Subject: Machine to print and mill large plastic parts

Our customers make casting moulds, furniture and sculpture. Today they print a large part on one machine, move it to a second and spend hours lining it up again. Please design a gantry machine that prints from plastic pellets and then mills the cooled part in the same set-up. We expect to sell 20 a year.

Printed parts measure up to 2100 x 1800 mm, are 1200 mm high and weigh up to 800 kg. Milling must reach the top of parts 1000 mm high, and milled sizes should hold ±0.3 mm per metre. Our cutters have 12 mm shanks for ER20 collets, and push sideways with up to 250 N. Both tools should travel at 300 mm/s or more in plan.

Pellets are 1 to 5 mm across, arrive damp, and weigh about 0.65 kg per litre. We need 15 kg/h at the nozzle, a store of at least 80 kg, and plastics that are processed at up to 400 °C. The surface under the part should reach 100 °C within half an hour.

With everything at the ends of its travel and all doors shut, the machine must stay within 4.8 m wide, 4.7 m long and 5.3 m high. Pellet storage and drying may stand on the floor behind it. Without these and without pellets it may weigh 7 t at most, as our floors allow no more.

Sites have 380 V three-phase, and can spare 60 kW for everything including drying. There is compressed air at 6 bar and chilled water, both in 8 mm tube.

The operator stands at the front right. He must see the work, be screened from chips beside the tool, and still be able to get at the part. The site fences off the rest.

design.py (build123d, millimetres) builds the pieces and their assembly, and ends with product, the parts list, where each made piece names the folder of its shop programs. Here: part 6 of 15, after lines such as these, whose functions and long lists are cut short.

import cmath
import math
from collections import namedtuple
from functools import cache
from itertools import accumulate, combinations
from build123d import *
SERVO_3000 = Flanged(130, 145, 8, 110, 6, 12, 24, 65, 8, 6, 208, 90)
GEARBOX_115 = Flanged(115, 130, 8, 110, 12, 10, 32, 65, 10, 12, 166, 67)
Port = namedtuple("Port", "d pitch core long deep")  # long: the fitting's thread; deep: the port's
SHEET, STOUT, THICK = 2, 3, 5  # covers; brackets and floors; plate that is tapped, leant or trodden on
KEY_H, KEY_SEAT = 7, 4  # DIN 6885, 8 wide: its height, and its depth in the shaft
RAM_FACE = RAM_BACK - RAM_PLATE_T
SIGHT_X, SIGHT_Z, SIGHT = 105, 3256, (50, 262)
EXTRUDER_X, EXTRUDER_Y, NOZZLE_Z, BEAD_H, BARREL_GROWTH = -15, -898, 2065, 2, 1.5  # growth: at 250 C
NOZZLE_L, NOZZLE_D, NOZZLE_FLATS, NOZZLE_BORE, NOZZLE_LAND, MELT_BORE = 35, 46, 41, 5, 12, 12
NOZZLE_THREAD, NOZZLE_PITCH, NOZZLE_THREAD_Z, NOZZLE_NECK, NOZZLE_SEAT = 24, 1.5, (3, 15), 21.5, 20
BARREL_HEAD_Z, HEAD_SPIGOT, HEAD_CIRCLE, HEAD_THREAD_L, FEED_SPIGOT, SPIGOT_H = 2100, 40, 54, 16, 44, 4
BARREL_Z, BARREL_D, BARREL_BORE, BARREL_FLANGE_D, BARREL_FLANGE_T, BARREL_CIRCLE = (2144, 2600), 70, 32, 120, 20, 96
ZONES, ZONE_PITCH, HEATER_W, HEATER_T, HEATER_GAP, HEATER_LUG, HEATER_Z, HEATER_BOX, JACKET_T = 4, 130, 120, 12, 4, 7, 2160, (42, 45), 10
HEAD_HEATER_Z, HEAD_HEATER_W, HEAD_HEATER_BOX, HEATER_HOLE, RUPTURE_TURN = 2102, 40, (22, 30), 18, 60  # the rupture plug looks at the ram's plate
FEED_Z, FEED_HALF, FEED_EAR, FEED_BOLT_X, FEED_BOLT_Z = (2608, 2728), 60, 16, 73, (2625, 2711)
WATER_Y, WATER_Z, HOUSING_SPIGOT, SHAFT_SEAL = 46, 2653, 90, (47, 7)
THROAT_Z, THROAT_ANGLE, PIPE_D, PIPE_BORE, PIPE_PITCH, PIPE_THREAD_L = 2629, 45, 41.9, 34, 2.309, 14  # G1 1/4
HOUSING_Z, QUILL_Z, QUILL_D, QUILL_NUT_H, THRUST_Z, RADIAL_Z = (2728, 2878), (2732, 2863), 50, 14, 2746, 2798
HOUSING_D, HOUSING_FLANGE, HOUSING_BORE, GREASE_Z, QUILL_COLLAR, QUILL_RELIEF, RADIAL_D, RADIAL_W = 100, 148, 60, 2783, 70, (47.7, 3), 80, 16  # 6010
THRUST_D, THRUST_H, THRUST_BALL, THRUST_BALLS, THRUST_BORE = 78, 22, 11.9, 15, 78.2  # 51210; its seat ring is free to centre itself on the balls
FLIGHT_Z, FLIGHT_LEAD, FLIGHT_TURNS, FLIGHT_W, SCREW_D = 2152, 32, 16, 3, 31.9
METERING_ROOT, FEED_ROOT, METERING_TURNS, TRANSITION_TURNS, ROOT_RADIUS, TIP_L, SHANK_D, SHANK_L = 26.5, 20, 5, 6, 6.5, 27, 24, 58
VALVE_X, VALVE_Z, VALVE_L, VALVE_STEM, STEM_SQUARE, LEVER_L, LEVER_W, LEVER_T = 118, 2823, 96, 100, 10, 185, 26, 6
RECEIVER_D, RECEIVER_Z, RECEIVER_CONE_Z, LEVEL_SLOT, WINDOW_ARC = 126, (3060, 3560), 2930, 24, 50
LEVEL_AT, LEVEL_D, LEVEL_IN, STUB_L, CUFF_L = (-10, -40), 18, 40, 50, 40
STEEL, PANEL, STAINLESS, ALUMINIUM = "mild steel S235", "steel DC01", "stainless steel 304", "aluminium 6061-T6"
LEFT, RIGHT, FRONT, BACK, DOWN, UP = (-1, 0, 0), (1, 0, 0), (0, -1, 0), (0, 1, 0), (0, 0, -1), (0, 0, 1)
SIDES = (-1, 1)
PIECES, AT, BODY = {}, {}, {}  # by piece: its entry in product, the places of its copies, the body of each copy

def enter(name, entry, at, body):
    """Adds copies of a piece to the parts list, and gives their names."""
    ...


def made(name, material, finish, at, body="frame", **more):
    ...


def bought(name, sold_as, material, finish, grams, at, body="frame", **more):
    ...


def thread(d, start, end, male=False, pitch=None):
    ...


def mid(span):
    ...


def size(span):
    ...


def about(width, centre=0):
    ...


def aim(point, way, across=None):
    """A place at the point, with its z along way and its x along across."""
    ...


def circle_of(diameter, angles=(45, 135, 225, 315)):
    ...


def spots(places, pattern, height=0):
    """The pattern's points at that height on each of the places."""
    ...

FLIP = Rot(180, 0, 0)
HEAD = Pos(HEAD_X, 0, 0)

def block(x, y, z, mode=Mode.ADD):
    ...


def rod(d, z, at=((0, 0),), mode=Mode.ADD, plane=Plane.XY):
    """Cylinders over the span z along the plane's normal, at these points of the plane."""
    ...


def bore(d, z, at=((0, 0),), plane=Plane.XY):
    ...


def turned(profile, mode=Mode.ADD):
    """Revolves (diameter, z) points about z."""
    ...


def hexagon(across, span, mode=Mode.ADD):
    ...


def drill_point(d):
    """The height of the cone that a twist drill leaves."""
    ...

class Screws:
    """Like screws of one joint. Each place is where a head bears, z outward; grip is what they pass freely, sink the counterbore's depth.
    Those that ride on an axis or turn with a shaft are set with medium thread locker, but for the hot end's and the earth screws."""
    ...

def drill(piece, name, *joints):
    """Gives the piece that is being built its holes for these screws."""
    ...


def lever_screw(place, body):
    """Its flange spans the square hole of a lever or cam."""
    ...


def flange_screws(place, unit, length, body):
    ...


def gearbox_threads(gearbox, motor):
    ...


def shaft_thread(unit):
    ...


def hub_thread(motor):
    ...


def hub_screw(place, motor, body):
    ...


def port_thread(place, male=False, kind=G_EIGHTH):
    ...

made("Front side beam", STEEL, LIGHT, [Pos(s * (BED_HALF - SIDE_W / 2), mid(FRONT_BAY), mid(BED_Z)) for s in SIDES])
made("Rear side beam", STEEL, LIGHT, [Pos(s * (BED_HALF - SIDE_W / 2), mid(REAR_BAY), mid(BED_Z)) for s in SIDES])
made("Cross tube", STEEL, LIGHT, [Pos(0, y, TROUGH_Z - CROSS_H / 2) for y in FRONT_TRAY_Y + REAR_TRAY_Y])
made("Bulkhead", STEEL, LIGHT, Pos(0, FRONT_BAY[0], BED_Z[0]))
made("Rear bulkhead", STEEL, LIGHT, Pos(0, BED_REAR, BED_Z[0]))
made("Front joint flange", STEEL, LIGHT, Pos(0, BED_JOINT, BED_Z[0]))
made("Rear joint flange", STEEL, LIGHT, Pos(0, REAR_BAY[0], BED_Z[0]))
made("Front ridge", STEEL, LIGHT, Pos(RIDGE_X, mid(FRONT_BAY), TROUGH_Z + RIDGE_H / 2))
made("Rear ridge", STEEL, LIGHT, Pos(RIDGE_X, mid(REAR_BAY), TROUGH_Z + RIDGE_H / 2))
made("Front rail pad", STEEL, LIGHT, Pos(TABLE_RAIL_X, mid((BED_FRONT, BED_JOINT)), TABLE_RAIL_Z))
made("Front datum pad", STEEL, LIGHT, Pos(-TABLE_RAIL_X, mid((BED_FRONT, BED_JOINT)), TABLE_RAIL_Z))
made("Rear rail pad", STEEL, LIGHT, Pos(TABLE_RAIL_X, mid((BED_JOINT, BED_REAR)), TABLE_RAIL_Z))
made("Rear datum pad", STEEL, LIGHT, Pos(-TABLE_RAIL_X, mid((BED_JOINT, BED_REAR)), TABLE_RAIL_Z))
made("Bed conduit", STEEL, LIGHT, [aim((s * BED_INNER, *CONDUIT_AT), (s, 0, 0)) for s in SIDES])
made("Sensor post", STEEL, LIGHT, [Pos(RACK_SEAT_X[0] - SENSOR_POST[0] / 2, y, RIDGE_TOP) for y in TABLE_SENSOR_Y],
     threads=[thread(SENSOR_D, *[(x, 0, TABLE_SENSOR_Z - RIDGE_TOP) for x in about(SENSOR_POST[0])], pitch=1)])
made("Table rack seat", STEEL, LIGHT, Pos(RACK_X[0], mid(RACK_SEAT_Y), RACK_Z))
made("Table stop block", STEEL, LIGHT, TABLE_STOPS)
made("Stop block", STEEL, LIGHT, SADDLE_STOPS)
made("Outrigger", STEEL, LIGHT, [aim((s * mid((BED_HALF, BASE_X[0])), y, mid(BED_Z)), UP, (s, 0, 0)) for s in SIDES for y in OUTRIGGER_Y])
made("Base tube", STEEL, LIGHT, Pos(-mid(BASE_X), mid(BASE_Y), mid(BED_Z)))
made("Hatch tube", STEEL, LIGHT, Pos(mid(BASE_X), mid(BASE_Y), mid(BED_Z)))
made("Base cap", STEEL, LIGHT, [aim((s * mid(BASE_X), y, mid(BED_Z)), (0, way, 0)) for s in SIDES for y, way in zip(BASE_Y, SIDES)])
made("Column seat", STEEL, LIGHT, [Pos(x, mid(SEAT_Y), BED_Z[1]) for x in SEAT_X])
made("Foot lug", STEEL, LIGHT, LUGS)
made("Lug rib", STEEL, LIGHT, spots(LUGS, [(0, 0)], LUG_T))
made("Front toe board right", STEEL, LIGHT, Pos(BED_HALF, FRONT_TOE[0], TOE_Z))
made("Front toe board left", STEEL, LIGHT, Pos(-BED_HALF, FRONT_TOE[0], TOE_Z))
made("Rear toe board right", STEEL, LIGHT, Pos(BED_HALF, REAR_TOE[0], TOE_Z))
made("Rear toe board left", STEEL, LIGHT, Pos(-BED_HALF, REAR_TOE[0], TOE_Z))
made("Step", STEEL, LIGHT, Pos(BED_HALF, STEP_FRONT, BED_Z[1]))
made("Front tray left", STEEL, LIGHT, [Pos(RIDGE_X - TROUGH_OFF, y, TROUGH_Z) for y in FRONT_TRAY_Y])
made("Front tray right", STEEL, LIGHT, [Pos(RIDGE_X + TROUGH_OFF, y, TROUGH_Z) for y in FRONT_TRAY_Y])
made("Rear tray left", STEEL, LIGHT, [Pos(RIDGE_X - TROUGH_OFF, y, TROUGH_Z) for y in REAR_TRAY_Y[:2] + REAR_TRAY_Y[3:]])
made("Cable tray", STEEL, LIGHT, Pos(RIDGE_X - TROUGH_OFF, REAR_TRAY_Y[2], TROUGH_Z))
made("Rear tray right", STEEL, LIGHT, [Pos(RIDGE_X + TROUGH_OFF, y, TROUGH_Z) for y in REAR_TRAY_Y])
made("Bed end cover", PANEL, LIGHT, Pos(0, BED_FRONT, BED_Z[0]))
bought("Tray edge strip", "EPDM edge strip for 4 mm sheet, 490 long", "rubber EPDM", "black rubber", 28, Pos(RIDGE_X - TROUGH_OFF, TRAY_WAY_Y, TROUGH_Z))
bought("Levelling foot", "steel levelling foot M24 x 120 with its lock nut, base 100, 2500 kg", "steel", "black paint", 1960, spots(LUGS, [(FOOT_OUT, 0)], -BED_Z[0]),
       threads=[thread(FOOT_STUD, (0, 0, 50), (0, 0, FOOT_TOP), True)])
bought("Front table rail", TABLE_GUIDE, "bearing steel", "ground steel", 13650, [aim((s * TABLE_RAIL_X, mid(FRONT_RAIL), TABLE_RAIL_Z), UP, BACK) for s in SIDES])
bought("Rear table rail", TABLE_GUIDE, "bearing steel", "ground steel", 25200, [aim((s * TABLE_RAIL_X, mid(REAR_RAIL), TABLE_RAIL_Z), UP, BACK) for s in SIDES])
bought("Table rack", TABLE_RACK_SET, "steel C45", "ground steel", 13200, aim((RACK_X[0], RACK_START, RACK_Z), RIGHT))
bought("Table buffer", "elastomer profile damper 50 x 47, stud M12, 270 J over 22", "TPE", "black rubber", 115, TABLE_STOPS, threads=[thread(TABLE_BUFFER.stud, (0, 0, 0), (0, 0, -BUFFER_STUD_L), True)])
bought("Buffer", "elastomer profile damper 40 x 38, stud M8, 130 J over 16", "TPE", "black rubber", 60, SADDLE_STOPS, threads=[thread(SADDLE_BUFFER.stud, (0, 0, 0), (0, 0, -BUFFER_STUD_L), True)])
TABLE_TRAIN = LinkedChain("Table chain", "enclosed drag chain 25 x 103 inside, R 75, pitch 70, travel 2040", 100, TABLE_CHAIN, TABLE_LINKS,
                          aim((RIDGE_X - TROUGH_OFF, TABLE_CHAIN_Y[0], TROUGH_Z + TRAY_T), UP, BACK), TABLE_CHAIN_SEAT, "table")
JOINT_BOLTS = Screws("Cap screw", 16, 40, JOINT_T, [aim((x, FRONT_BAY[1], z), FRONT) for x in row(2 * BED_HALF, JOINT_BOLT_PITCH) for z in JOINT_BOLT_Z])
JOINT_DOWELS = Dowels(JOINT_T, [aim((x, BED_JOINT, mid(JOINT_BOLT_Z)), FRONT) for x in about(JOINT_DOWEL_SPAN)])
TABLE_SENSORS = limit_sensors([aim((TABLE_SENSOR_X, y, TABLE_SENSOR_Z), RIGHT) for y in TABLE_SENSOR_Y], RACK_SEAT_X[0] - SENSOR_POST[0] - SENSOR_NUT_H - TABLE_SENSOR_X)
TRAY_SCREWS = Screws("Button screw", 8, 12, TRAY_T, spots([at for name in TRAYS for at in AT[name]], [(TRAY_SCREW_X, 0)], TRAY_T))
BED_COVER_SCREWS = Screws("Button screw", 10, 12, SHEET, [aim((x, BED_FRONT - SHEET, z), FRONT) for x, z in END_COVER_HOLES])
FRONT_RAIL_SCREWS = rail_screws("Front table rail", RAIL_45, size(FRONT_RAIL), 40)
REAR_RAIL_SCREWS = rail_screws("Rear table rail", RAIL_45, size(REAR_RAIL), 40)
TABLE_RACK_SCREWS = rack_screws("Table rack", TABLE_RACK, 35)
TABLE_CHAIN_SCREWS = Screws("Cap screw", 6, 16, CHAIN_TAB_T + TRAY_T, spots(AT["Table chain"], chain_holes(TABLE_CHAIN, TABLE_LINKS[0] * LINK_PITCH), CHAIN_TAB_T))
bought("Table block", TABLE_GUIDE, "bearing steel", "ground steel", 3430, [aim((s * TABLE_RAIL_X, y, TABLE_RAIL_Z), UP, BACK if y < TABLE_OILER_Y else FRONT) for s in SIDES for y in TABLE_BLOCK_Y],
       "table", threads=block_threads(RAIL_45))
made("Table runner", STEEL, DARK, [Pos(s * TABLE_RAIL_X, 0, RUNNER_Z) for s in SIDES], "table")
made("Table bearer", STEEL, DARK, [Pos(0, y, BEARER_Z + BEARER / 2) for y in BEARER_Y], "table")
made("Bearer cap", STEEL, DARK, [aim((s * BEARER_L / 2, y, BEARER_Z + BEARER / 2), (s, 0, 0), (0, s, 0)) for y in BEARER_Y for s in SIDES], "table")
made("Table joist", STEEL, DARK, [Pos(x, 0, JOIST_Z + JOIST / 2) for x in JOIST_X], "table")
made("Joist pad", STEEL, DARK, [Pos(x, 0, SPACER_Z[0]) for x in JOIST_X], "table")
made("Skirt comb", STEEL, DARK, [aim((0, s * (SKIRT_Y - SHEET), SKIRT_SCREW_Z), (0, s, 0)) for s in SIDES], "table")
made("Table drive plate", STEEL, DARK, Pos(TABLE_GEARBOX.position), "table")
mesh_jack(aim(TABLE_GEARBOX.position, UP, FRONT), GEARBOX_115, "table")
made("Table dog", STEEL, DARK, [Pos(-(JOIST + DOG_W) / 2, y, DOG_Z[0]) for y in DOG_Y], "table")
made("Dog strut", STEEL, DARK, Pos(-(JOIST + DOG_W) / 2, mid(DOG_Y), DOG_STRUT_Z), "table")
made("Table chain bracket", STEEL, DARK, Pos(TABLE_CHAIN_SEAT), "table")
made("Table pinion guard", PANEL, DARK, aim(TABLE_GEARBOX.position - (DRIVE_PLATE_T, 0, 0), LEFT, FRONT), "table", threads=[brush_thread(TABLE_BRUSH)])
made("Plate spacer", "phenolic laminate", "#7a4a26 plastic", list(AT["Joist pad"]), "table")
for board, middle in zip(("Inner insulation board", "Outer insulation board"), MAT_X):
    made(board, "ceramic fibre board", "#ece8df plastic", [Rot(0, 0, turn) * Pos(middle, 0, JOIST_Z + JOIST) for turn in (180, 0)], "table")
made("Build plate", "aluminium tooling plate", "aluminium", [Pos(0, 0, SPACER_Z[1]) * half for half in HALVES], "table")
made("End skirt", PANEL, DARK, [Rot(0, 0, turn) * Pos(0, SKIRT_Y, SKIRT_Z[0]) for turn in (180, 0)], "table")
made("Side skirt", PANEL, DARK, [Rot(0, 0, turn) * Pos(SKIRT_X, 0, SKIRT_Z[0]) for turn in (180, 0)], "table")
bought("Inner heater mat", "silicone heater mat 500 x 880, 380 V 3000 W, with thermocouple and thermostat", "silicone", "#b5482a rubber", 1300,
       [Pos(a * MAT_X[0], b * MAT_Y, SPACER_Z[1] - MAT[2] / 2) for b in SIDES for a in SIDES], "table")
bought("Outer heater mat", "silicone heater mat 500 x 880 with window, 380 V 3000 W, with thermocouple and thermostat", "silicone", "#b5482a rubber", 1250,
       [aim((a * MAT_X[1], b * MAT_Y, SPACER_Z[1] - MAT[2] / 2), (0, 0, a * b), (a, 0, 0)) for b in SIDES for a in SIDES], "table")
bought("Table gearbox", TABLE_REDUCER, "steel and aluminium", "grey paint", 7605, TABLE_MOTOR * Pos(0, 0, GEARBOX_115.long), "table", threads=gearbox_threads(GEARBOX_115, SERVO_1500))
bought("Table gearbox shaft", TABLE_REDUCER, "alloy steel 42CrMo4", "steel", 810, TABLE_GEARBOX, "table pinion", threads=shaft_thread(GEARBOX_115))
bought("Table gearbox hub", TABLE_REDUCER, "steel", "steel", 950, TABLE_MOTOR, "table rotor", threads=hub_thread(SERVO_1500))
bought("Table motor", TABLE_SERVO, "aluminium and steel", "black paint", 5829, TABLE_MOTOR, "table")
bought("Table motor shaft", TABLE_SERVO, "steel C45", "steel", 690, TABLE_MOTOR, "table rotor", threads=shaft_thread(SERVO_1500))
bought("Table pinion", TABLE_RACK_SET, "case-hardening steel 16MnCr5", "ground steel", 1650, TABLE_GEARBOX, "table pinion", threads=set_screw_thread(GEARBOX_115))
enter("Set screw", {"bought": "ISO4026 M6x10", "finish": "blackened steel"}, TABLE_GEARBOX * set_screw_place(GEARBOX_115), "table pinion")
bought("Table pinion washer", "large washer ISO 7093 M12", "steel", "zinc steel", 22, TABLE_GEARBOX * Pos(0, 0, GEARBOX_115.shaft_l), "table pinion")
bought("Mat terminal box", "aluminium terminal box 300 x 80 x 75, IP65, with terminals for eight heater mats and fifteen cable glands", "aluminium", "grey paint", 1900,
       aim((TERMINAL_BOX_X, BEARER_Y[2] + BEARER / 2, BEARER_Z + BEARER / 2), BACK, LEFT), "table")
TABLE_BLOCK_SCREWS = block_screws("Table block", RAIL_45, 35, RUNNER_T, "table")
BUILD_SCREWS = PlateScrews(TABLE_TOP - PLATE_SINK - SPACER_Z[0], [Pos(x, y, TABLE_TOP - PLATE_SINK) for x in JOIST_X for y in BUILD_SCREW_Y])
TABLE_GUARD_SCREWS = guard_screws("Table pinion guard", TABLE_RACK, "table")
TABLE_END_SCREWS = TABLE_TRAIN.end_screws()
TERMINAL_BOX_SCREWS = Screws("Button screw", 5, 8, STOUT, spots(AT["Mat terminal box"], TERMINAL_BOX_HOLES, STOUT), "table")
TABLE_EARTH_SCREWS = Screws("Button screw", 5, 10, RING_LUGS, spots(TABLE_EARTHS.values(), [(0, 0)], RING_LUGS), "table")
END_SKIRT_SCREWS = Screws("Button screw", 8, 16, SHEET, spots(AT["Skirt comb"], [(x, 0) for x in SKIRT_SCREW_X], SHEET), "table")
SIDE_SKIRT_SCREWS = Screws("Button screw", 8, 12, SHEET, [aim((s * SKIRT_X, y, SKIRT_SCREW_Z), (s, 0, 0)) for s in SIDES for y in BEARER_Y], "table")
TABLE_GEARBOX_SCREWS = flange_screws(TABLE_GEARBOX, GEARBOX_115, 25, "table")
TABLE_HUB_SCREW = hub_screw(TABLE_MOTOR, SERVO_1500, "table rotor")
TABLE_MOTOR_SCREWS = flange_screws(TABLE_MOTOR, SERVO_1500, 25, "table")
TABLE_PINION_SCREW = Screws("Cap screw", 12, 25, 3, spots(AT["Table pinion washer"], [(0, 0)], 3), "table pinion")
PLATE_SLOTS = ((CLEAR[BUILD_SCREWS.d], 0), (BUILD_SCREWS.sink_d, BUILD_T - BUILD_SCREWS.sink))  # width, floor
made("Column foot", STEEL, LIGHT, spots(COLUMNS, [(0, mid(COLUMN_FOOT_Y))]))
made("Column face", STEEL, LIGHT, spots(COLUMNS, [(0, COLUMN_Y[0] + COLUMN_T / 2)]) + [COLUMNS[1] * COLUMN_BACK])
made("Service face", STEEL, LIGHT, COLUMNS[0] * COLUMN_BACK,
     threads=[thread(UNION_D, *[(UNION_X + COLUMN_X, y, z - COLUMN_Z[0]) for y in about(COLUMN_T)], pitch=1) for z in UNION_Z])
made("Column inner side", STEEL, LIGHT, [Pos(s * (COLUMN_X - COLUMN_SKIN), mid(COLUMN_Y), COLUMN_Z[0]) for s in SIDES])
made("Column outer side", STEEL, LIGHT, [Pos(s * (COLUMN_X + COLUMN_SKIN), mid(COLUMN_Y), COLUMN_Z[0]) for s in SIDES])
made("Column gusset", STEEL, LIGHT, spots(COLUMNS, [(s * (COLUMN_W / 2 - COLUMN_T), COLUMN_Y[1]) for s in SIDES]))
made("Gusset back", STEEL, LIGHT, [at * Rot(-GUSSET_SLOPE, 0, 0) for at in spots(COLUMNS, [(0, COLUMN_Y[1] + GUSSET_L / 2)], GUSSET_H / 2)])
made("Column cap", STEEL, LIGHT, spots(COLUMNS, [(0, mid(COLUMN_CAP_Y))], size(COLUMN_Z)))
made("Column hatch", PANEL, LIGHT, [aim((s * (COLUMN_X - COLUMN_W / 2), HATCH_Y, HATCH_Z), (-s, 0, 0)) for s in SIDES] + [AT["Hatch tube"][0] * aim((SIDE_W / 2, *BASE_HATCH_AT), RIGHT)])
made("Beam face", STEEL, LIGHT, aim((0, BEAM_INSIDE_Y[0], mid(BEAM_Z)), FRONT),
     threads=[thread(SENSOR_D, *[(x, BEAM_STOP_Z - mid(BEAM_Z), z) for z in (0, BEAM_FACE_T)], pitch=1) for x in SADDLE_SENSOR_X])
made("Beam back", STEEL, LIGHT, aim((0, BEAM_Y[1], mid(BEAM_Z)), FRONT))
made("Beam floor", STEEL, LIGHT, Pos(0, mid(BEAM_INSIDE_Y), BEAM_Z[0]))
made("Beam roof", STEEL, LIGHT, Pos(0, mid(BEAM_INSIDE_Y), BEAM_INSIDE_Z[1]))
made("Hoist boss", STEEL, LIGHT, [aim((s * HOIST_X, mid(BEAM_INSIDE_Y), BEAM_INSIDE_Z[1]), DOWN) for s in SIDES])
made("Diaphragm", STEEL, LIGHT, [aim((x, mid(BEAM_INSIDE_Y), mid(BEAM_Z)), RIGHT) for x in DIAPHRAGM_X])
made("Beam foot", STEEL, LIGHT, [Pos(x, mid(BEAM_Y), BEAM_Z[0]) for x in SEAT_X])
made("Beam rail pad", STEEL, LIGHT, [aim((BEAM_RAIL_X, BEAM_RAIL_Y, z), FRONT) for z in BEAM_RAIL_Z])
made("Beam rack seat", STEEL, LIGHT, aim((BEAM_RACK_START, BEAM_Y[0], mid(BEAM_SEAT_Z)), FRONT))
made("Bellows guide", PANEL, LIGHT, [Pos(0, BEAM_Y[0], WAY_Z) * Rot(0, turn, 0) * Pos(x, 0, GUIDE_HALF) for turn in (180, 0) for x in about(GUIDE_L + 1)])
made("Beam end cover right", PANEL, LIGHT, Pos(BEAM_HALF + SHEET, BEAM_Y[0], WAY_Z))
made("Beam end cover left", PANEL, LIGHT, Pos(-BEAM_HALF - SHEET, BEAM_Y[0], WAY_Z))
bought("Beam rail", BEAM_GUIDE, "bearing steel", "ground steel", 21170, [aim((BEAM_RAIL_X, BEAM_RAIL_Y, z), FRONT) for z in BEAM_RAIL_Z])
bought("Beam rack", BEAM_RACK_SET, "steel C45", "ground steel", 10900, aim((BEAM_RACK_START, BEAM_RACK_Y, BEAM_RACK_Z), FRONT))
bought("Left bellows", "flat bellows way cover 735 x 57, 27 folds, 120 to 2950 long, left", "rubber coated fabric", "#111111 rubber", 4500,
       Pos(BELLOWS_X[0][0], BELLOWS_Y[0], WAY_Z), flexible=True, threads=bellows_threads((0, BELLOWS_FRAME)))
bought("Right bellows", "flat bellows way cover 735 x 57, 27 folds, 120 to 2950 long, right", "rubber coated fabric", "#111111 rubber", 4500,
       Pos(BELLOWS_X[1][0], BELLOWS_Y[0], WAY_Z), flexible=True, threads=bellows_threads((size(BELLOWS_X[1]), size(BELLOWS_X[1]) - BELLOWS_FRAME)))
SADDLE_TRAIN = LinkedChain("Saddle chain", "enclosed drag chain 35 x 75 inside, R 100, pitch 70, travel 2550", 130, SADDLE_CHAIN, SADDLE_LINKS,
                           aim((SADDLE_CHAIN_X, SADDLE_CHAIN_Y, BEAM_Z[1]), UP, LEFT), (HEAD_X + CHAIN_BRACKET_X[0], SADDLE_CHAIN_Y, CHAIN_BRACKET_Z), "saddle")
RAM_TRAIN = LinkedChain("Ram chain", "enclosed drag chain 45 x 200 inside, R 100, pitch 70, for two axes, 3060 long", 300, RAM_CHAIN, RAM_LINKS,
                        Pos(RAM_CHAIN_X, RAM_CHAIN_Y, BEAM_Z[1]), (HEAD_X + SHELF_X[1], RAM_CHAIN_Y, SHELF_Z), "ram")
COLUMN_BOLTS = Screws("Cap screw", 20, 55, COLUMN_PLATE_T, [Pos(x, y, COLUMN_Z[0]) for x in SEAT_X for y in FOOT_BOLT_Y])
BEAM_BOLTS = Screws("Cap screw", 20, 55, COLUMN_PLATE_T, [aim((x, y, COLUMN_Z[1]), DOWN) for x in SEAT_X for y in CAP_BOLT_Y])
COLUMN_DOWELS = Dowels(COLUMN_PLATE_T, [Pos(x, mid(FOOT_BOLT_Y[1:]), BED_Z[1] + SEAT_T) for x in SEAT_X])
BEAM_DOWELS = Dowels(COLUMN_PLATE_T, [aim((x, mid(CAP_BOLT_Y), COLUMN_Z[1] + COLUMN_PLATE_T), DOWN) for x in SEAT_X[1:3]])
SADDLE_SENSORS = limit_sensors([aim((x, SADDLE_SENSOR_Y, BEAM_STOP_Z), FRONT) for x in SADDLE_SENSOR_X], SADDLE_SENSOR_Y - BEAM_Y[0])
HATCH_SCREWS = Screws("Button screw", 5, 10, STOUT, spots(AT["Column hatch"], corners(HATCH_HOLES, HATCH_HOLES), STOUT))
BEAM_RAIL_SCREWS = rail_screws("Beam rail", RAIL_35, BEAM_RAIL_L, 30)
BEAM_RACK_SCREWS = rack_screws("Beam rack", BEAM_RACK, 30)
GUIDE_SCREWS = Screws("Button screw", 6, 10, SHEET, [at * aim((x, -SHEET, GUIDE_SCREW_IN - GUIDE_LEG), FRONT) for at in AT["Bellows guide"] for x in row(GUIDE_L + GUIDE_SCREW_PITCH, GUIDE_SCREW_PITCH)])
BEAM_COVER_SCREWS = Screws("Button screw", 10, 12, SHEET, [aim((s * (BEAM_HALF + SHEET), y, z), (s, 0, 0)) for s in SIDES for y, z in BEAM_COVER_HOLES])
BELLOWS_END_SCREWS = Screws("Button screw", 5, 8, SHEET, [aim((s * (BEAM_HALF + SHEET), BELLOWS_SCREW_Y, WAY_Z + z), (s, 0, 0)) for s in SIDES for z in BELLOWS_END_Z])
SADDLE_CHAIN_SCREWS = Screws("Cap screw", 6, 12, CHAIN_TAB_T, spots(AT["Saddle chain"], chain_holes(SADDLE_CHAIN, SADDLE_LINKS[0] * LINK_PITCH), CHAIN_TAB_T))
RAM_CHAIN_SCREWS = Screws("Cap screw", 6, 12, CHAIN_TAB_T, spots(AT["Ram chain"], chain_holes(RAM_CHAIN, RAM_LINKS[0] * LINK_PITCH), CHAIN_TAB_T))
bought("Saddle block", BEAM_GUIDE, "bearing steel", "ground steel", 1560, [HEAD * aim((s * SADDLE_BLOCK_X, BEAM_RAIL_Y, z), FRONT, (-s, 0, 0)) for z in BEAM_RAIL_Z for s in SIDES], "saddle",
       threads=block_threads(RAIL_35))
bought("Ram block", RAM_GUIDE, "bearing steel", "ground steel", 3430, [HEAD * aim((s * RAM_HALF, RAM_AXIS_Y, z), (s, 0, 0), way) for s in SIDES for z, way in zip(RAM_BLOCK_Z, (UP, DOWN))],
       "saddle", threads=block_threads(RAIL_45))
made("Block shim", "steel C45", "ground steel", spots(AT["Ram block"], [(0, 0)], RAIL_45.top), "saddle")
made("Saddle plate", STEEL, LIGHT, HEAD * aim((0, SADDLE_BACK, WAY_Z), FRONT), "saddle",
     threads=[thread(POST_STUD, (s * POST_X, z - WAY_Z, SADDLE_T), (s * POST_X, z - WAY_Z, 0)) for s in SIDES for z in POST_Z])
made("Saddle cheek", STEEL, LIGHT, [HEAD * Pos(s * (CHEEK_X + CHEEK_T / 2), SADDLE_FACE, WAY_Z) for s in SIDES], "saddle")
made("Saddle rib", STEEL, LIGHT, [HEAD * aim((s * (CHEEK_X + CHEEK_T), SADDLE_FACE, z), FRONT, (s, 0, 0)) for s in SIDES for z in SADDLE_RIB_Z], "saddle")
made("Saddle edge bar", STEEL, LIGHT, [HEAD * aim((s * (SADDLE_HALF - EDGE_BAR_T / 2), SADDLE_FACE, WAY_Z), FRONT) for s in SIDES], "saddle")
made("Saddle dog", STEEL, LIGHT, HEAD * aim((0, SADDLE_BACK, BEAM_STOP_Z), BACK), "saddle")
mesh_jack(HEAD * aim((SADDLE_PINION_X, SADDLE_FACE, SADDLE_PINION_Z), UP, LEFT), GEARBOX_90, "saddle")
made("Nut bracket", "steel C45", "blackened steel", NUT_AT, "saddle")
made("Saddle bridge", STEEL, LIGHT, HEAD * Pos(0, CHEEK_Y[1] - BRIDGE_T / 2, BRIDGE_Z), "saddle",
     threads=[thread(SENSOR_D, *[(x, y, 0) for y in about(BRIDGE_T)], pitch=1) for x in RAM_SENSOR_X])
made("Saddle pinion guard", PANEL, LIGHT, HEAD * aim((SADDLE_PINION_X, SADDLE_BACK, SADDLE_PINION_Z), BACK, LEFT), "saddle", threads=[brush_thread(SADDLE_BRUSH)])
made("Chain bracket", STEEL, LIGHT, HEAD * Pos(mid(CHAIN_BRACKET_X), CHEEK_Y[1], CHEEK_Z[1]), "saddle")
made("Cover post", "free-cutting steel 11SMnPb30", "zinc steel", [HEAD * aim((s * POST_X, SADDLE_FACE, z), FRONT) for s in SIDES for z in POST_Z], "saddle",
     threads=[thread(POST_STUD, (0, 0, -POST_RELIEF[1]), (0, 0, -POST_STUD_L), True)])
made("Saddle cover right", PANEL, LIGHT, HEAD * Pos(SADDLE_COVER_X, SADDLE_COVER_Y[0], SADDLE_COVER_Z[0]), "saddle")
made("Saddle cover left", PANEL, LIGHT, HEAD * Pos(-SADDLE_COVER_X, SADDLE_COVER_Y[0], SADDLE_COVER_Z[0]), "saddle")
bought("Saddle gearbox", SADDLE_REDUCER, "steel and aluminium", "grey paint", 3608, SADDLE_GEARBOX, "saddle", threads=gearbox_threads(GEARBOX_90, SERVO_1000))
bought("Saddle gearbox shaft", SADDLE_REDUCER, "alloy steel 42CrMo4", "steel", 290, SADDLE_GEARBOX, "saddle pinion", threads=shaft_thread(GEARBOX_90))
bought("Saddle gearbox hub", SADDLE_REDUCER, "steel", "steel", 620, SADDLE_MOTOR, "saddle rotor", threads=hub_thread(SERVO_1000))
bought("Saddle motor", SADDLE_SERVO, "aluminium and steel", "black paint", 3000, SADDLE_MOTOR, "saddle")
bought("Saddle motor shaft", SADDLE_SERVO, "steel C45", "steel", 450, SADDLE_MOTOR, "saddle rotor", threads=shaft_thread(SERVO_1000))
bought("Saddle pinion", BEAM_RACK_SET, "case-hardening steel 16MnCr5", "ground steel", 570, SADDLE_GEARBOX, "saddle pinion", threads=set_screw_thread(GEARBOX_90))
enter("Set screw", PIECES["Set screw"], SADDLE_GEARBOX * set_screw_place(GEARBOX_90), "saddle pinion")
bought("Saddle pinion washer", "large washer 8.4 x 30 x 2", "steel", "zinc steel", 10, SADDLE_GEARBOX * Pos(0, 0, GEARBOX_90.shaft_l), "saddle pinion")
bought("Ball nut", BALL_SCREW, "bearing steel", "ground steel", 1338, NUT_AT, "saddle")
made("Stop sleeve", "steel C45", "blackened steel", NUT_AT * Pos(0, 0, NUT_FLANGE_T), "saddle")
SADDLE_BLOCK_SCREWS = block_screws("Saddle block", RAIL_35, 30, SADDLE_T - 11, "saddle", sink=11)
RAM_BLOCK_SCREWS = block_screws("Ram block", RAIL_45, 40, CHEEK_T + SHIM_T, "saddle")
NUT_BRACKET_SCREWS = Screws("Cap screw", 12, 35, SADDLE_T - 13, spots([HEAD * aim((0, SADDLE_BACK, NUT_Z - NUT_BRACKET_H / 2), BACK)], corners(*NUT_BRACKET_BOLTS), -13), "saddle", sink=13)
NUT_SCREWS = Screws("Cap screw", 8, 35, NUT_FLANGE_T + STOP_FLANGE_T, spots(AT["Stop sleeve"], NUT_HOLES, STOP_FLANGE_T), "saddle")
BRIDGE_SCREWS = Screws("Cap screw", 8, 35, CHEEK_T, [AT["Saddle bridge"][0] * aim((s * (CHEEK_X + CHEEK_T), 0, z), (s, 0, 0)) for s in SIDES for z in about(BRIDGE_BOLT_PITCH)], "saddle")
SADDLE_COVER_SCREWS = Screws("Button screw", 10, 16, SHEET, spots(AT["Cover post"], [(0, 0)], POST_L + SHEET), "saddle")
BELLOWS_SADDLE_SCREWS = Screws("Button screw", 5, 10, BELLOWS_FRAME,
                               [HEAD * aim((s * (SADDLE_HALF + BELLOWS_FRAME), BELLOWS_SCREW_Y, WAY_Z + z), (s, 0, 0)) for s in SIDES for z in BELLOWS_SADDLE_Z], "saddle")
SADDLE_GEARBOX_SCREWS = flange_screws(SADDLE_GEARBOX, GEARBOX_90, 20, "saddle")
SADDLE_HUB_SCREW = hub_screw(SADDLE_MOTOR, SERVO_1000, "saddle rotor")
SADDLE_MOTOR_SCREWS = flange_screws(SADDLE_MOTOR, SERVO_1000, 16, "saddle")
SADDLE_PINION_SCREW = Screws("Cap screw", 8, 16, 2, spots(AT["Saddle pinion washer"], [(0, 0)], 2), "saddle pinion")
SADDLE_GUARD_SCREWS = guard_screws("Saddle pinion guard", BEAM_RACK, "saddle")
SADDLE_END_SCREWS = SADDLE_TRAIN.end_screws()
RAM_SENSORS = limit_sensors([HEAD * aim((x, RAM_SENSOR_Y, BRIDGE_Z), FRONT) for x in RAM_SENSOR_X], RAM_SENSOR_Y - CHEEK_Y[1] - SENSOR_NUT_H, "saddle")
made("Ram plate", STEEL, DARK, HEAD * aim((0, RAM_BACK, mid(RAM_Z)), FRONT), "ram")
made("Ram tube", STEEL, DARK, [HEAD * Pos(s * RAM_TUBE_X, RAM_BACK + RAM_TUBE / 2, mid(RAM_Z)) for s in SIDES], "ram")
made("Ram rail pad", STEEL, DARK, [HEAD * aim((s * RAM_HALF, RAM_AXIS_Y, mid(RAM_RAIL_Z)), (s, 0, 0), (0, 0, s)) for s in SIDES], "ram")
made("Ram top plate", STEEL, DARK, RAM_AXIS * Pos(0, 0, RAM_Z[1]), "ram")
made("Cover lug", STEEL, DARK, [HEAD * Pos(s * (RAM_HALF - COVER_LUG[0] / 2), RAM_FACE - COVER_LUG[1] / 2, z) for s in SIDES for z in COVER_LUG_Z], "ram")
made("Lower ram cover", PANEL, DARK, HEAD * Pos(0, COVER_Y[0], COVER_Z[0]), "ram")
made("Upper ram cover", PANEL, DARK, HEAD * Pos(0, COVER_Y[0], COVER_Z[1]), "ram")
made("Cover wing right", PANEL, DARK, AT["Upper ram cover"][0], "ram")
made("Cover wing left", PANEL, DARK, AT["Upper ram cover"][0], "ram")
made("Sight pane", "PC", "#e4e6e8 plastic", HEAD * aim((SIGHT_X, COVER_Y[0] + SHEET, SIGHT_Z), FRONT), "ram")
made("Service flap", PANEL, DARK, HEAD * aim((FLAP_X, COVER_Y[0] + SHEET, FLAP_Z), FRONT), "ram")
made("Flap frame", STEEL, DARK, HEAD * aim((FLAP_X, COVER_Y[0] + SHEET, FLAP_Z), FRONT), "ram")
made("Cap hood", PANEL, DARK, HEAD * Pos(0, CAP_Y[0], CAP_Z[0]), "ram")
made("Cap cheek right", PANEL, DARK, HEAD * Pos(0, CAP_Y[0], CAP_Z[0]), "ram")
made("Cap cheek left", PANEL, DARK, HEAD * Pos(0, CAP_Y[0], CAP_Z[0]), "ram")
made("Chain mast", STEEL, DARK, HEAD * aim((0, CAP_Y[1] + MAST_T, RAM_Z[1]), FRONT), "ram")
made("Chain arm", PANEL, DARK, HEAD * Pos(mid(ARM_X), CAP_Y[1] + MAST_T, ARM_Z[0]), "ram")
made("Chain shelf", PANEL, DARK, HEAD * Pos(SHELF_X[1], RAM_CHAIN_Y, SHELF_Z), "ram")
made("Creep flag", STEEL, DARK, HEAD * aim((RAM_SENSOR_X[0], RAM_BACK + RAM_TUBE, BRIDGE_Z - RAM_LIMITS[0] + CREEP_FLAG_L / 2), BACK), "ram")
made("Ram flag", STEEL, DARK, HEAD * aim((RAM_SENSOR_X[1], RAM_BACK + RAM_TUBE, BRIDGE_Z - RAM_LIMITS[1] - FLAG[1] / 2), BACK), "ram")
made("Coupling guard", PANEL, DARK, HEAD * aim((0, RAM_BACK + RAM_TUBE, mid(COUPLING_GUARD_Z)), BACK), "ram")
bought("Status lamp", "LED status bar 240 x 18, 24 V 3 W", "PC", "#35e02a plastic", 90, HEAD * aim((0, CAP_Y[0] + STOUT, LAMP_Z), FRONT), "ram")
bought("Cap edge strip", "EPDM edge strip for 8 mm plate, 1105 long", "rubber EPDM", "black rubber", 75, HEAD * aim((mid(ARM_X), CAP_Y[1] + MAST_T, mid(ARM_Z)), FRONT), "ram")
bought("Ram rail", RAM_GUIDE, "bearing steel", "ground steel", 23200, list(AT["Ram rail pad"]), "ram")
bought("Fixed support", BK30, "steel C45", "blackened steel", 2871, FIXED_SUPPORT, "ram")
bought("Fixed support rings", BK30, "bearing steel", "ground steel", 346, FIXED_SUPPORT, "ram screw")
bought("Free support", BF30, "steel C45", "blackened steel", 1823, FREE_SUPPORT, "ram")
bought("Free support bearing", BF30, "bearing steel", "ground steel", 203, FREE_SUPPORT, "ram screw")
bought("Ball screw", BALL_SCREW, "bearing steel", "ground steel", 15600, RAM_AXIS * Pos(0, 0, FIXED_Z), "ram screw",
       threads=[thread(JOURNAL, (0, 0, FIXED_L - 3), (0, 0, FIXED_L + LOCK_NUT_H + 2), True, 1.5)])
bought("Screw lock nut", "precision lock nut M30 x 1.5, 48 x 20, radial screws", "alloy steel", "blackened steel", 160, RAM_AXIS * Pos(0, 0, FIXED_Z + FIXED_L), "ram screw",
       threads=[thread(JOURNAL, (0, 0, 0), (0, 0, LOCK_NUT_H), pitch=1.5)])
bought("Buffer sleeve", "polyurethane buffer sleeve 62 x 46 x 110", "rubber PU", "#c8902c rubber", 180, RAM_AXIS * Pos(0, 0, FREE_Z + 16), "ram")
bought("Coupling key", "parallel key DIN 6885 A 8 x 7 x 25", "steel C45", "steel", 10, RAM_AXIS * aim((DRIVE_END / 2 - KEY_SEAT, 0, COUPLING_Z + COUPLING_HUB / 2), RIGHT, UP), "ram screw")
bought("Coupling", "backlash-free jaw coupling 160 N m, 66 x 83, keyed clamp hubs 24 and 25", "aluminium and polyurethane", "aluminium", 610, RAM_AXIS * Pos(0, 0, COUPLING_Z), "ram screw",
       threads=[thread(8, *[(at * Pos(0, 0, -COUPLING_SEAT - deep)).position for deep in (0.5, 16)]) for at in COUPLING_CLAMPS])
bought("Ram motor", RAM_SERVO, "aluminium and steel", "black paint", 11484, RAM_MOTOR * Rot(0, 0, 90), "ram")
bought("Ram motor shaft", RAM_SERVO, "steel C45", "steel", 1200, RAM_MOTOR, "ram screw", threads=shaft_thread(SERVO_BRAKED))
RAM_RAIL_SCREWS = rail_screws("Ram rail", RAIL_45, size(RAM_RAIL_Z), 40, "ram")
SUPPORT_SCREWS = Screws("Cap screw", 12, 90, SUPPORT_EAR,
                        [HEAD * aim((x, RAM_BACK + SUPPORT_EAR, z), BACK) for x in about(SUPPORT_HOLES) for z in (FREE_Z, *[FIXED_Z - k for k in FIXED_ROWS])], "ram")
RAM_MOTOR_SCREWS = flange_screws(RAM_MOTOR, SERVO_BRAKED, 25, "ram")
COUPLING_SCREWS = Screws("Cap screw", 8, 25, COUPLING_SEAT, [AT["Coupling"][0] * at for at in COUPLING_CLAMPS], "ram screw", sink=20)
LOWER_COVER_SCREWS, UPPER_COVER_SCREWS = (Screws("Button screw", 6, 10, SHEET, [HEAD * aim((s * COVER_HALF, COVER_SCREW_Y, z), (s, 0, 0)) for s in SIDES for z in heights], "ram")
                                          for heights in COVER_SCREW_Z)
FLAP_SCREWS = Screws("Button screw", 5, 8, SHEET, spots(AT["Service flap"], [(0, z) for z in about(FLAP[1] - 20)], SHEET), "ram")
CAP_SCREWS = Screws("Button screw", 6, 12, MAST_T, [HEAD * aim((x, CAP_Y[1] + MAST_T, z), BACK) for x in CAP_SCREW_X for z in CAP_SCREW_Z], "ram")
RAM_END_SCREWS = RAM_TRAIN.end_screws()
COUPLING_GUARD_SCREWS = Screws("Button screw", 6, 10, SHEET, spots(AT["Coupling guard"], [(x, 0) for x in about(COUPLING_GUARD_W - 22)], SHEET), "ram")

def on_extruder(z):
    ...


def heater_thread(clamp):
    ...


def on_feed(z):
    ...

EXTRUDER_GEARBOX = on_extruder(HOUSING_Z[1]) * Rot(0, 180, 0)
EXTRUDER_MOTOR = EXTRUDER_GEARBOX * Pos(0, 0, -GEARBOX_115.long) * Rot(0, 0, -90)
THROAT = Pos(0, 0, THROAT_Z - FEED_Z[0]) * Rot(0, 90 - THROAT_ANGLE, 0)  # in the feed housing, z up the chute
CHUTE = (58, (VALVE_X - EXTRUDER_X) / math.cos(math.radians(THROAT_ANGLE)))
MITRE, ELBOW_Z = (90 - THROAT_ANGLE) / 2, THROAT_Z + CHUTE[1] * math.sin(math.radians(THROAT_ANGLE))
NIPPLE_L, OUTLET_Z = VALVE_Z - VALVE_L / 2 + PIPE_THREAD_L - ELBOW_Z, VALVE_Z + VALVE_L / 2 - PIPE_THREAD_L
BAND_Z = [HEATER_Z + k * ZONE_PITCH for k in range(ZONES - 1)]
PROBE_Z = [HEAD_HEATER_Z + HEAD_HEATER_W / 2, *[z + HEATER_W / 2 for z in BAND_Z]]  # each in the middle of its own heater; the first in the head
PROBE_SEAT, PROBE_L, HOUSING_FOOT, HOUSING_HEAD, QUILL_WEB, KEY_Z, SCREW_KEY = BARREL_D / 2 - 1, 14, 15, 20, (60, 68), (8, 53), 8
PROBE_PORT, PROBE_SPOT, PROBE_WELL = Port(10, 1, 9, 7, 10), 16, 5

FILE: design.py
RUPTURE_PORT, RUPTURE_TIP = Port(12.7, 1.27, 11.5, 8, 11), (7.8, 16)  # 1/2-20 UNF
HEAD_PROBE, RUPTURE = (Rot(0, 0, turn) * aim((PROBE_SEAT, 0, PROBE_Z[0] - BARREL_HEAD_Z), RIGHT) for turn in (0, RUPTURE_TURN))
QUILL_THREAD = (RADIAL_Z + RADIAL_W + 1 - QUILL_Z[0], RADIAL_Z + RADIAL_W + QUILL_NUT_H - QUILL_Z[0])
QUILL_SOCKET = HOUSING_Z[1] - GEARBOX_115.shaft_l - 1 - QUILL_Z[0]  # the floor under the gearbox's shaft
QUILL_SOCKETS, KEYWAY_CORNER = ((SHANK_D, SCREW_KEY, (0, QUILL_WEB[0])), (GEARBOX_115.shaft + 0.04, GEARBOX_115.key, (QUILL_SOCKET, size(QUILL_Z)))), 1.6
WATER_PORTS = [aim((s * FEED_HALF, y, WATER_Z - FEED_Z[0]), (s, 0, 0), UP) for s in SIDES for y in (-WATER_Y, WATER_Y)]
GREASE_PORT = aim((0, -HOUSING_D / 2, GREASE_Z - HOUSING_Z[0]), FRONT)
LEVEL = on_feed(RECEIVER_Z[1]) * Pos(*LEVEL_AT, 0)
HEATER_CLAMP, HEAD_HEATER_CLAMP = (aim((BARREL_D / 2 + HEATER_T + 8, HEATER_GAP / 2 + HEATER_LUG, wide / 2), BACK) for wide in (HEATER_W, HEAD_HEATER_W))
VALVE = on_feed(VALVE_Z) * aim((0, 0, 0), FRONT)  # z along the stem, y up the pipe
STEM_END, KEYWAY_W = VALVE_STEM + LEVER_T - 0.5, SCREW_KEY - 0.03  # P9
LID_PORT_X, LID_PORT_D, STRAP_Z = 32, 38, (3100, 3640)
EXTRUDER_REDUCER, EXTRUDER_SERVO = "planetary servo gearbox 115, ratio 12, 290 N m, keyed input bore 24", "AC servo motor 130 flange, 3 kW, 2000 rpm"
THRUST_BEARING, FEED_VALVE = "thrust ball bearing 51210, 50 x 78 x 22", "three-piece ball valve G1 1/4, full bore, long stem"

made("Nozzle", "tool steel H13", "steel", on_extruder(BARREL_HEAD_Z), "ram", threads=[thread(NOZZLE_THREAD, *[(0, 0, z) for z in NOZZLE_THREAD_Z], True, NOZZLE_PITCH)])
made("Barrel head", "nitriding steel 41CrAlMo7", "steel", on_extruder(BARREL_HEAD_Z), "ram",
     threads=[thread(NOZZLE_THREAD, (0, 0, 0), (0, 0, HEAD_THREAD_L), pitch=NOZZLE_PITCH), port_thread(HEAD_PROBE, kind=PROBE_PORT), port_thread(RUPTURE, kind=RUPTURE_PORT)])
made("Barrel", "nitriding steel 41CrAlMo7", "steel", on_extruder(BARREL_Z[0]), "ram",
     threads=[thread(PROBE_PORT.d, (PROBE_SEAT, 0, z - BARREL_Z[0]), (PROBE_SEAT - PROBE_PORT.deep, 0, z - BARREL_Z[0]), pitch=PROBE_PORT.pitch) for z in PROBE_Z[1:]])
made("Heat break", STAINLESS, "stainless", on_extruder(BARREL_Z[1]), "ram")
made("Feed housing", ALUMINIUM, "aluminium", on_extruder(FEED_Z[0]), "ram", threads=[port_thread(port) for port in WATER_PORTS])
made("Feed chute", STAINLESS, "stainless", on_extruder(FEED_Z[0]) * THROAT * Pos(0, 0, CHUTE[1]), "ram")
made("Feed nipple", STAINLESS, "stainless", on_feed(ELBOW_Z), "ram", threads=[thread(PIPE_D, (0, 0, NIPPLE_L - PIPE_THREAD_L), (0, 0, NIPPLE_L), True, PIPE_PITCH)])
made("Bearing housing", "steel C45", "blackened steel", on_extruder(HOUSING_Z[0]), "ram")
made("Quill", "alloy steel 42CrMo4", "steel", on_extruder(QUILL_Z[0]), "extruder screw",
     threads=[thread(QUILL_D, *[(0, 0, z) for z in QUILL_THREAD], True, 1.5)])
made("Extruder screw", "nitriding steel 41CrAlMo7", "ground steel", on_extruder(FLIGHT_Z), "extruder screw")
made("Receiver outlet", STAINLESS, "stainless", on_feed(OUTLET_Z), "ram", threads=[thread(PIPE_D, (0, 0, 0), (0, 0, PIPE_THREAD_L), True, PIPE_PITCH)])
made("Receiver cone", STAINLESS, "stainless", on_feed(RECEIVER_CONE_Z), "ram")
made("Receiver shell", STAINLESS, "stainless", on_feed(RECEIVER_Z[0]), "ram")
made("Receiver lid", STAINLESS, "stainless", on_feed(RECEIVER_Z[1]), "ram")
made("Receiver inlet", STAINLESS, "stainless", on_feed(RECEIVER_Z[1] + STOUT) * Pos(-LID_PORT_X, 0, 0), "ram")
made("Receiver stub", STAINLESS, "stainless", on_feed(RECEIVER_Z[1] + STOUT) * Pos(LID_PORT_X, 0, 0), "ram")
made("Receiver window", "PC", "clear", on_feed(SIGHT_Z), "ram")
made("Receiver strap", STAINLESS, "stainless", HEAD * aim((VALVE_X, RAM_FACE, mid(STRAP_Z)), FRONT), "ram")
made("Valve lever", STAINLESS, "stainless", VALVE * Pos(0, 0, VALVE_STEM), "valve ball")
bought("Lever grip", "push-on grip for flat bar 26 x 6, 85 long", "TPE", "#4668c8 plastic", 20, VALVE * Pos(-LEVER_L, 0, VALVE_STEM), "valve ball")
bought("Feed valve", FEED_VALVE, "stainless steel", "stainless", 950, VALVE, "ram",
       threads=[thread(PIPE_D, (0, s * VALVE_L / 2, 0), (0, s * (VALVE_L / 2 - PIPE_THREAD_L), 0), pitch=PIPE_PITCH) for s in SIDES])
bought("Feed valve ball", FEED_VALVE, "stainless steel", "stainless", 330, VALVE, "valve ball", threads=[thread(6, (0, 0, STEM_END), (0, 0, VALVE_STEM - 10))])
lever_screw(VALVE * Pos(0, 0, VALVE_STEM + LEVER_T), "valve ball")
bought("Exhaust filter", "clamp-on air filter 38 bore, 60 x 90", "polyester and rubber", "#e8e8e0 plastic", 120, AT["Receiver stub"][0] * Pos(0, 0, STUB_L / 2), "ram")
bought("Level sensor", "capacitive level sensor M18, PNP 24 V, plug M12, 120 C", "PTFE and stainless steel", "stainless", 70, LEVEL * Pos(0, 0, -LEVEL_IN) * FLIP, "ram",
       threads=[thread(LEVEL_D, (0, 0, 0), (0, 0, -LEVEL_IN - 20), True, 1)])
bought("Level sensor nut", "thin nut M18 x 1, 24 across flats", "stainless steel", "stainless", 8, LEVEL * Pos(0, 0, STOUT), "ram", threads=[thread(LEVEL_D, (0, 0, 0), (0, 0, 4), pitch=1)])
bought("Water elbow", "push-in elbow G1/8, 8 mm tube, swivelling, 10 bar", "brass", "nickel", 14, [AT["Feed housing"][0] * port for port in WATER_PORTS], "ram",
       threads=[port_thread(Pos(), True)])
bought("Shaft seal", "rotary shaft seal 32 x 47 x 7, type A, FKM", "rubber FKM", "#5a3a2a rubber", 14, on_extruder(FEED_Z[1] - SPIGOT_H - SHAFT_SEAL[1]), "ram")
bought("Grease nipple", "cone-head lubricator H1, M6, DIN 71412 A", "steel", "zinc steel", 3, AT["Bearing housing"][0] * GREASE_PORT, "ram", threads=[thread(6, (0, 0, 0), (0, 0, -5.5), True)])
bought("Barrel jacket", "insulating jacket for four band heaters, 94 bore x 438, laced, 550 C", "glass fibre felt", "#b9b9b4 fabric", 460, on_extruder(HEAD_HEATER_Z), "ram")
bought("Head heater", "band heater ceramic, 70 x 40 with two holes, 500 W, 230 V", "stainless steel sheath, mica or ceramic", "stainless", 390,
       on_extruder(HEAD_HEATER_Z) * Rot(0, 0, -90), "ram", threads=heater_thread(HEAD_HEATER_CLAMP))
bought("Band heater", "band heater ceramic, 70 x 120 with probe hole, 1300 W, 230 V", "stainless steel sheath, mica or ceramic", "stainless", 1150,
       [on_extruder(z) * Rot(0, 0, -90) for z in BAND_Z], "ram", threads=heater_thread(HEATER_CLAMP))
bought("Thermocouple", "temperature probe K, duplex, 4.8 x 14, M10x1, cable, 600 C", "stainless steel", "stainless", 26, [on_extruder(z) * aim((PROBE_SEAT, 0, 0), RIGHT) for z in PROBE_Z], "ram",
       threads=[port_thread(Pos(), True, PROBE_PORT)])
bought("Rupture plug", "extruder rupture plug 1/2-20 UNF, bursts at 350 bar", "stainless steel", "stainless", 30, AT["Barrel head"][0] * RUPTURE, "ram", threads=[port_thread(Pos(), True, RUPTURE_PORT)])
bought("Thrust bearing seat ring", THRUST_BEARING, "bearing steel 100Cr6", "ground steel", 137, on_extruder(THRUST_Z + THRUST_H) * FLIP, "ram")
bought("Thrust bearing balls", THRUST_BEARING, "bearing steel 100Cr6", "bright steel", 92.5, on_extruder(THRUST_Z + THRUST_H / 2), "extruder screw")
bought("Thrust bearing shaft ring", THRUST_BEARING, "bearing steel 100Cr6", "ground steel", 141, on_extruder(THRUST_Z), "extruder screw")
enter("Quill bearing outer", {"bought": "BEARING 6010"}, on_extruder(RADIAL_Z), "ram")
enter("Quill bearing inner", {"bought": "BEARING 6010"}, on_extruder(RADIAL_Z), "extruder screw")
bought("Quill nut", "self-locking shaft nut GUK M50 x 1.5, 70 x 14", "steel", "zinc steel", 170, on_extruder(RADIAL_Z + RADIAL_W), "extruder screw",
       threads=[thread(QUILL_D, (0, 0, 0), (0, 0, QUILL_NUT_H), pitch=1.5)])
bought("Screw key", "parallel key DIN 6885 A 8 x 7 x 45", "steel C45", "steel", 19, on_extruder(QUILL_Z[0] + mid(KEY_Z)) * aim((0, SHANK_D / 2 - KEY_SEAT, 0), BACK, UP), "extruder screw")
bought("Extruder gearbox", EXTRUDER_REDUCER, "steel and aluminium", "grey paint", 7605, EXTRUDER_MOTOR * Pos(0, 0, GEARBOX_115.long), "ram", threads=gearbox_threads(GEARBOX_115, SERVO_3000))
bought("Extruder gearbox shaft", EXTRUDER_REDUCER, "alloy steel 42CrMo4", "steel", 810, EXTRUDER_GEARBOX, "extruder screw")
bought("Extruder gearbox hub", EXTRUDER_REDUCER, "steel", "steel", 950, EXTRUDER_MOTOR, "extruder rotor", threads=hub_thread(SERVO_3000))
bought("Extruder motor", EXTRUDER_SERVO, "aluminium and steel", "black paint", 9570, EXTRUDER_MOTOR, "ram")
bought("Extruder motor shaft", EXTRUDER_SERVO, "steel C45", "steel", 1100, EXTRUDER_MOTOR, "extruder rotor", threads=shaft_thread(SERVO_3000))

STRAP_T = RAM_FACE - EXTRUDER_Y - RECEIVER_D / 2
BARREL_SCREWS = Screws("Cap screw", 10, 50, FEED_Z[0] - BARREL_Z[1] + BARREL_FLANGE_T, spots([on_extruder(BARREL_Z[1]) * FLIP], circle_of(BARREL_CIRCLE), BARREL_FLANGE_T), "ram")
HEAD_SCREWS = Screws("Cap screw", 6, 50, BARREL_Z[0] - BARREL_HEAD_Z - 7, spots([AT["Barrel head"][0] * FLIP], circle_of(HEAD_CIRCLE, range(30, 360, 60)), -7), "ram", sink=7,
                     material="creep-resisting bolt steel 40CrMoV4-6")  # they grow as the head does, and so keep its seal shut when hot
HEATER_SCREWS = Screws("Cap screw", 5, 20, HEATER_LUG, [AT["Head heater"][0] * HEAD_HEATER_CLAMP, *[at * HEATER_CLAMP for at in AT["Band heater"]]], "ram")
FEED_SCREWS = Screws("Cap screw", 10, 30, FEED_EAR, [HEAD * aim((EXTRUDER_X + s * FEED_BOLT_X, RAM_FACE - FEED_EAR, z), FRONT) for s in SIDES for z in FEED_BOLT_Z], "ram")
HOUSING_SCREWS = Screws("Cap screw", 8, 35, HOUSING_FOOT, spots(AT["Bearing housing"], circle_of(GEARBOX_115.circle), HOUSING_FOOT), "ram")
DRAW_SCREW = Screws("Cap screw", 8, 25, QUILL_WEB[1] - SHANK_L, spots(AT["Quill"], [(0, 0)], QUILL_WEB[1]), "extruder screw", sink=14)
EXTRUDER_GEARBOX_SCREWS = flange_screws(EXTRUDER_GEARBOX, GEARBOX_115, 25, "ram")
EXTRUDER_HUB_SCREW = hub_screw(EXTRUDER_MOTOR, SERVO_3000, "extruder rotor")
EXTRUDER_MOTOR_SCREWS = flange_screws(EXTRUDER_MOTOR, SERVO_3000, 25, "ram")
RECEIVER_SCREWS = Screws("Cap screw", 8, 30, STRAP_T, spots(AT["Receiver strap"], [(-10, size(STRAP_Z) / 2 - down) for down in (15, 55)], STRAP_T), "ram")


def make_nozzle():
    """Its end seals on the floor of the head's socket."""
    (low, high), land = NOZZLE_THREAD_Z, NOZZLE_LAND - NOZZLE_L
    with BuildPart() as nozzle:
        turned([(NOZZLE_BORE, -NOZZLE_L), (12, -NOZZLE_L), (NOZZLE_D, -20), (NOZZLE_D, -0.5), (NOZZLE_NECK, -0.5), (NOZZLE_NECK, low), (NOZZLE_THREAD, low), (NOZZLE_THREAD, high),
                (NOZZLE_NECK, high + 1.25), (NOZZLE_NECK, NOZZLE_SEAT), (MELT_BORE, NOZZLE_SEAT), (MELT_BORE, land + drill_point(MELT_BORE - NOZZLE_BORE)), (NOZZLE_BORE, land)])
        block(about(NOZZLE_FLATS), about(2 * NOZZLE_D), (-NOZZLE_L, NOZZLE_SEAT), Mode.INTERSECT)  # spanner flats
    return nozzle.part


def make_barrel_head():
    """The barrel's spigot seals on the floor of its recess."""
    seal, core = BARREL_Z[0] - SPIGOT_H - BARREL_HEAD_Z, NOZZLE_THREAD - NOZZLE_PITCH
    top = seal + SPIGOT_H - 0.1
    with BuildPart() as head:
        turned([(NOZZLE_THREAD, 0), (BARREL_D - 1, 0), (BARREL_D, 0.5), (BARREL_D, top), (HEAD_SPIGOT + 1, top), (HEAD_SPIGOT, top - 0.5), (HEAD_SPIGOT, seal), (BARREL_BORE, seal),
                (MELT_BORE, NOZZLE_SEAT + 2), (MELT_BORE, NOZZLE_SEAT), (core, NOZZLE_SEAT), (core, HEAD_THREAD_L), (NOZZLE_THREAD, HEAD_THREAD_L)])
        for place, kind, well, deep in ((HEAD_PROBE, PROBE_PORT, PROBE_WELL, PROBE_L), (RUPTURE, RUPTURE_PORT, RUPTURE_TIP[0] + 0.2, PROBE_SEAT)):
            for d, floor in ((PROBE_SPOT + 1, 0), (kind.d, kind.deep), (well, deep)):
                bore(d, (-floor, 2), plane=Plane(place))
        drill(head, "Barrel head", HEAD_SCREWS)
    return head.part


def make_barrel():
    long, top = size(BARREL_Z), FEED_Z[0] + SPIGOT_H - BARREL_Z[0]
    nose, tail = HEAD_SPIGOT - 0.1, FEED_SPIGOT - 0.1  # room to grow when hot
    with BuildPart() as barrel:
        turned([(BARREL_BORE, -SPIGOT_H), (nose - 1, -SPIGOT_H), (nose, 0.5 - SPIGOT_H), (nose, 0), (BARREL_D, 0), (BARREL_D, long - BARREL_FLANGE_T - 2),
                (BARREL_D + 4, long - BARREL_FLANGE_T), (BARREL_FLANGE_D, long - BARREL_FLANGE_T), (BARREL_FLANGE_D, long), (tail, long), (tail, top - 0.5), (tail - 1, top), (BARREL_BORE, top)])
        wells = [(0, z - BARREL_Z[0]) for z in PROBE_Z[1:]]
        for d, deep in ((PROBE_SPOT, 0), (PROBE_PORT.d, PROBE_PORT.deep), (PROBE_WELL, PROBE_L)):
            bore(d, (PROBE_SEAT - deep, BARREL_D / 2), wells, Plane.YZ)
        drill(barrel, "Barrel", BARREL_SCREWS, HEAD_SCREWS)
    return barrel.part


def make_rupture_plug():  # its disc bursts at 28 kN on the bore, well before the head's screws yield at 63 when hot
    tip, long = RUPTURE_TIP
    with BuildPart() as plug:
        hexagon(14, (0, 26))
        rod(RUPTURE_PORT.d, (-RUPTURE_PORT.long, 0))
        rod(tip, (-long, 0))
        bore(5, (0.5 - long, 26))
    return plug.part
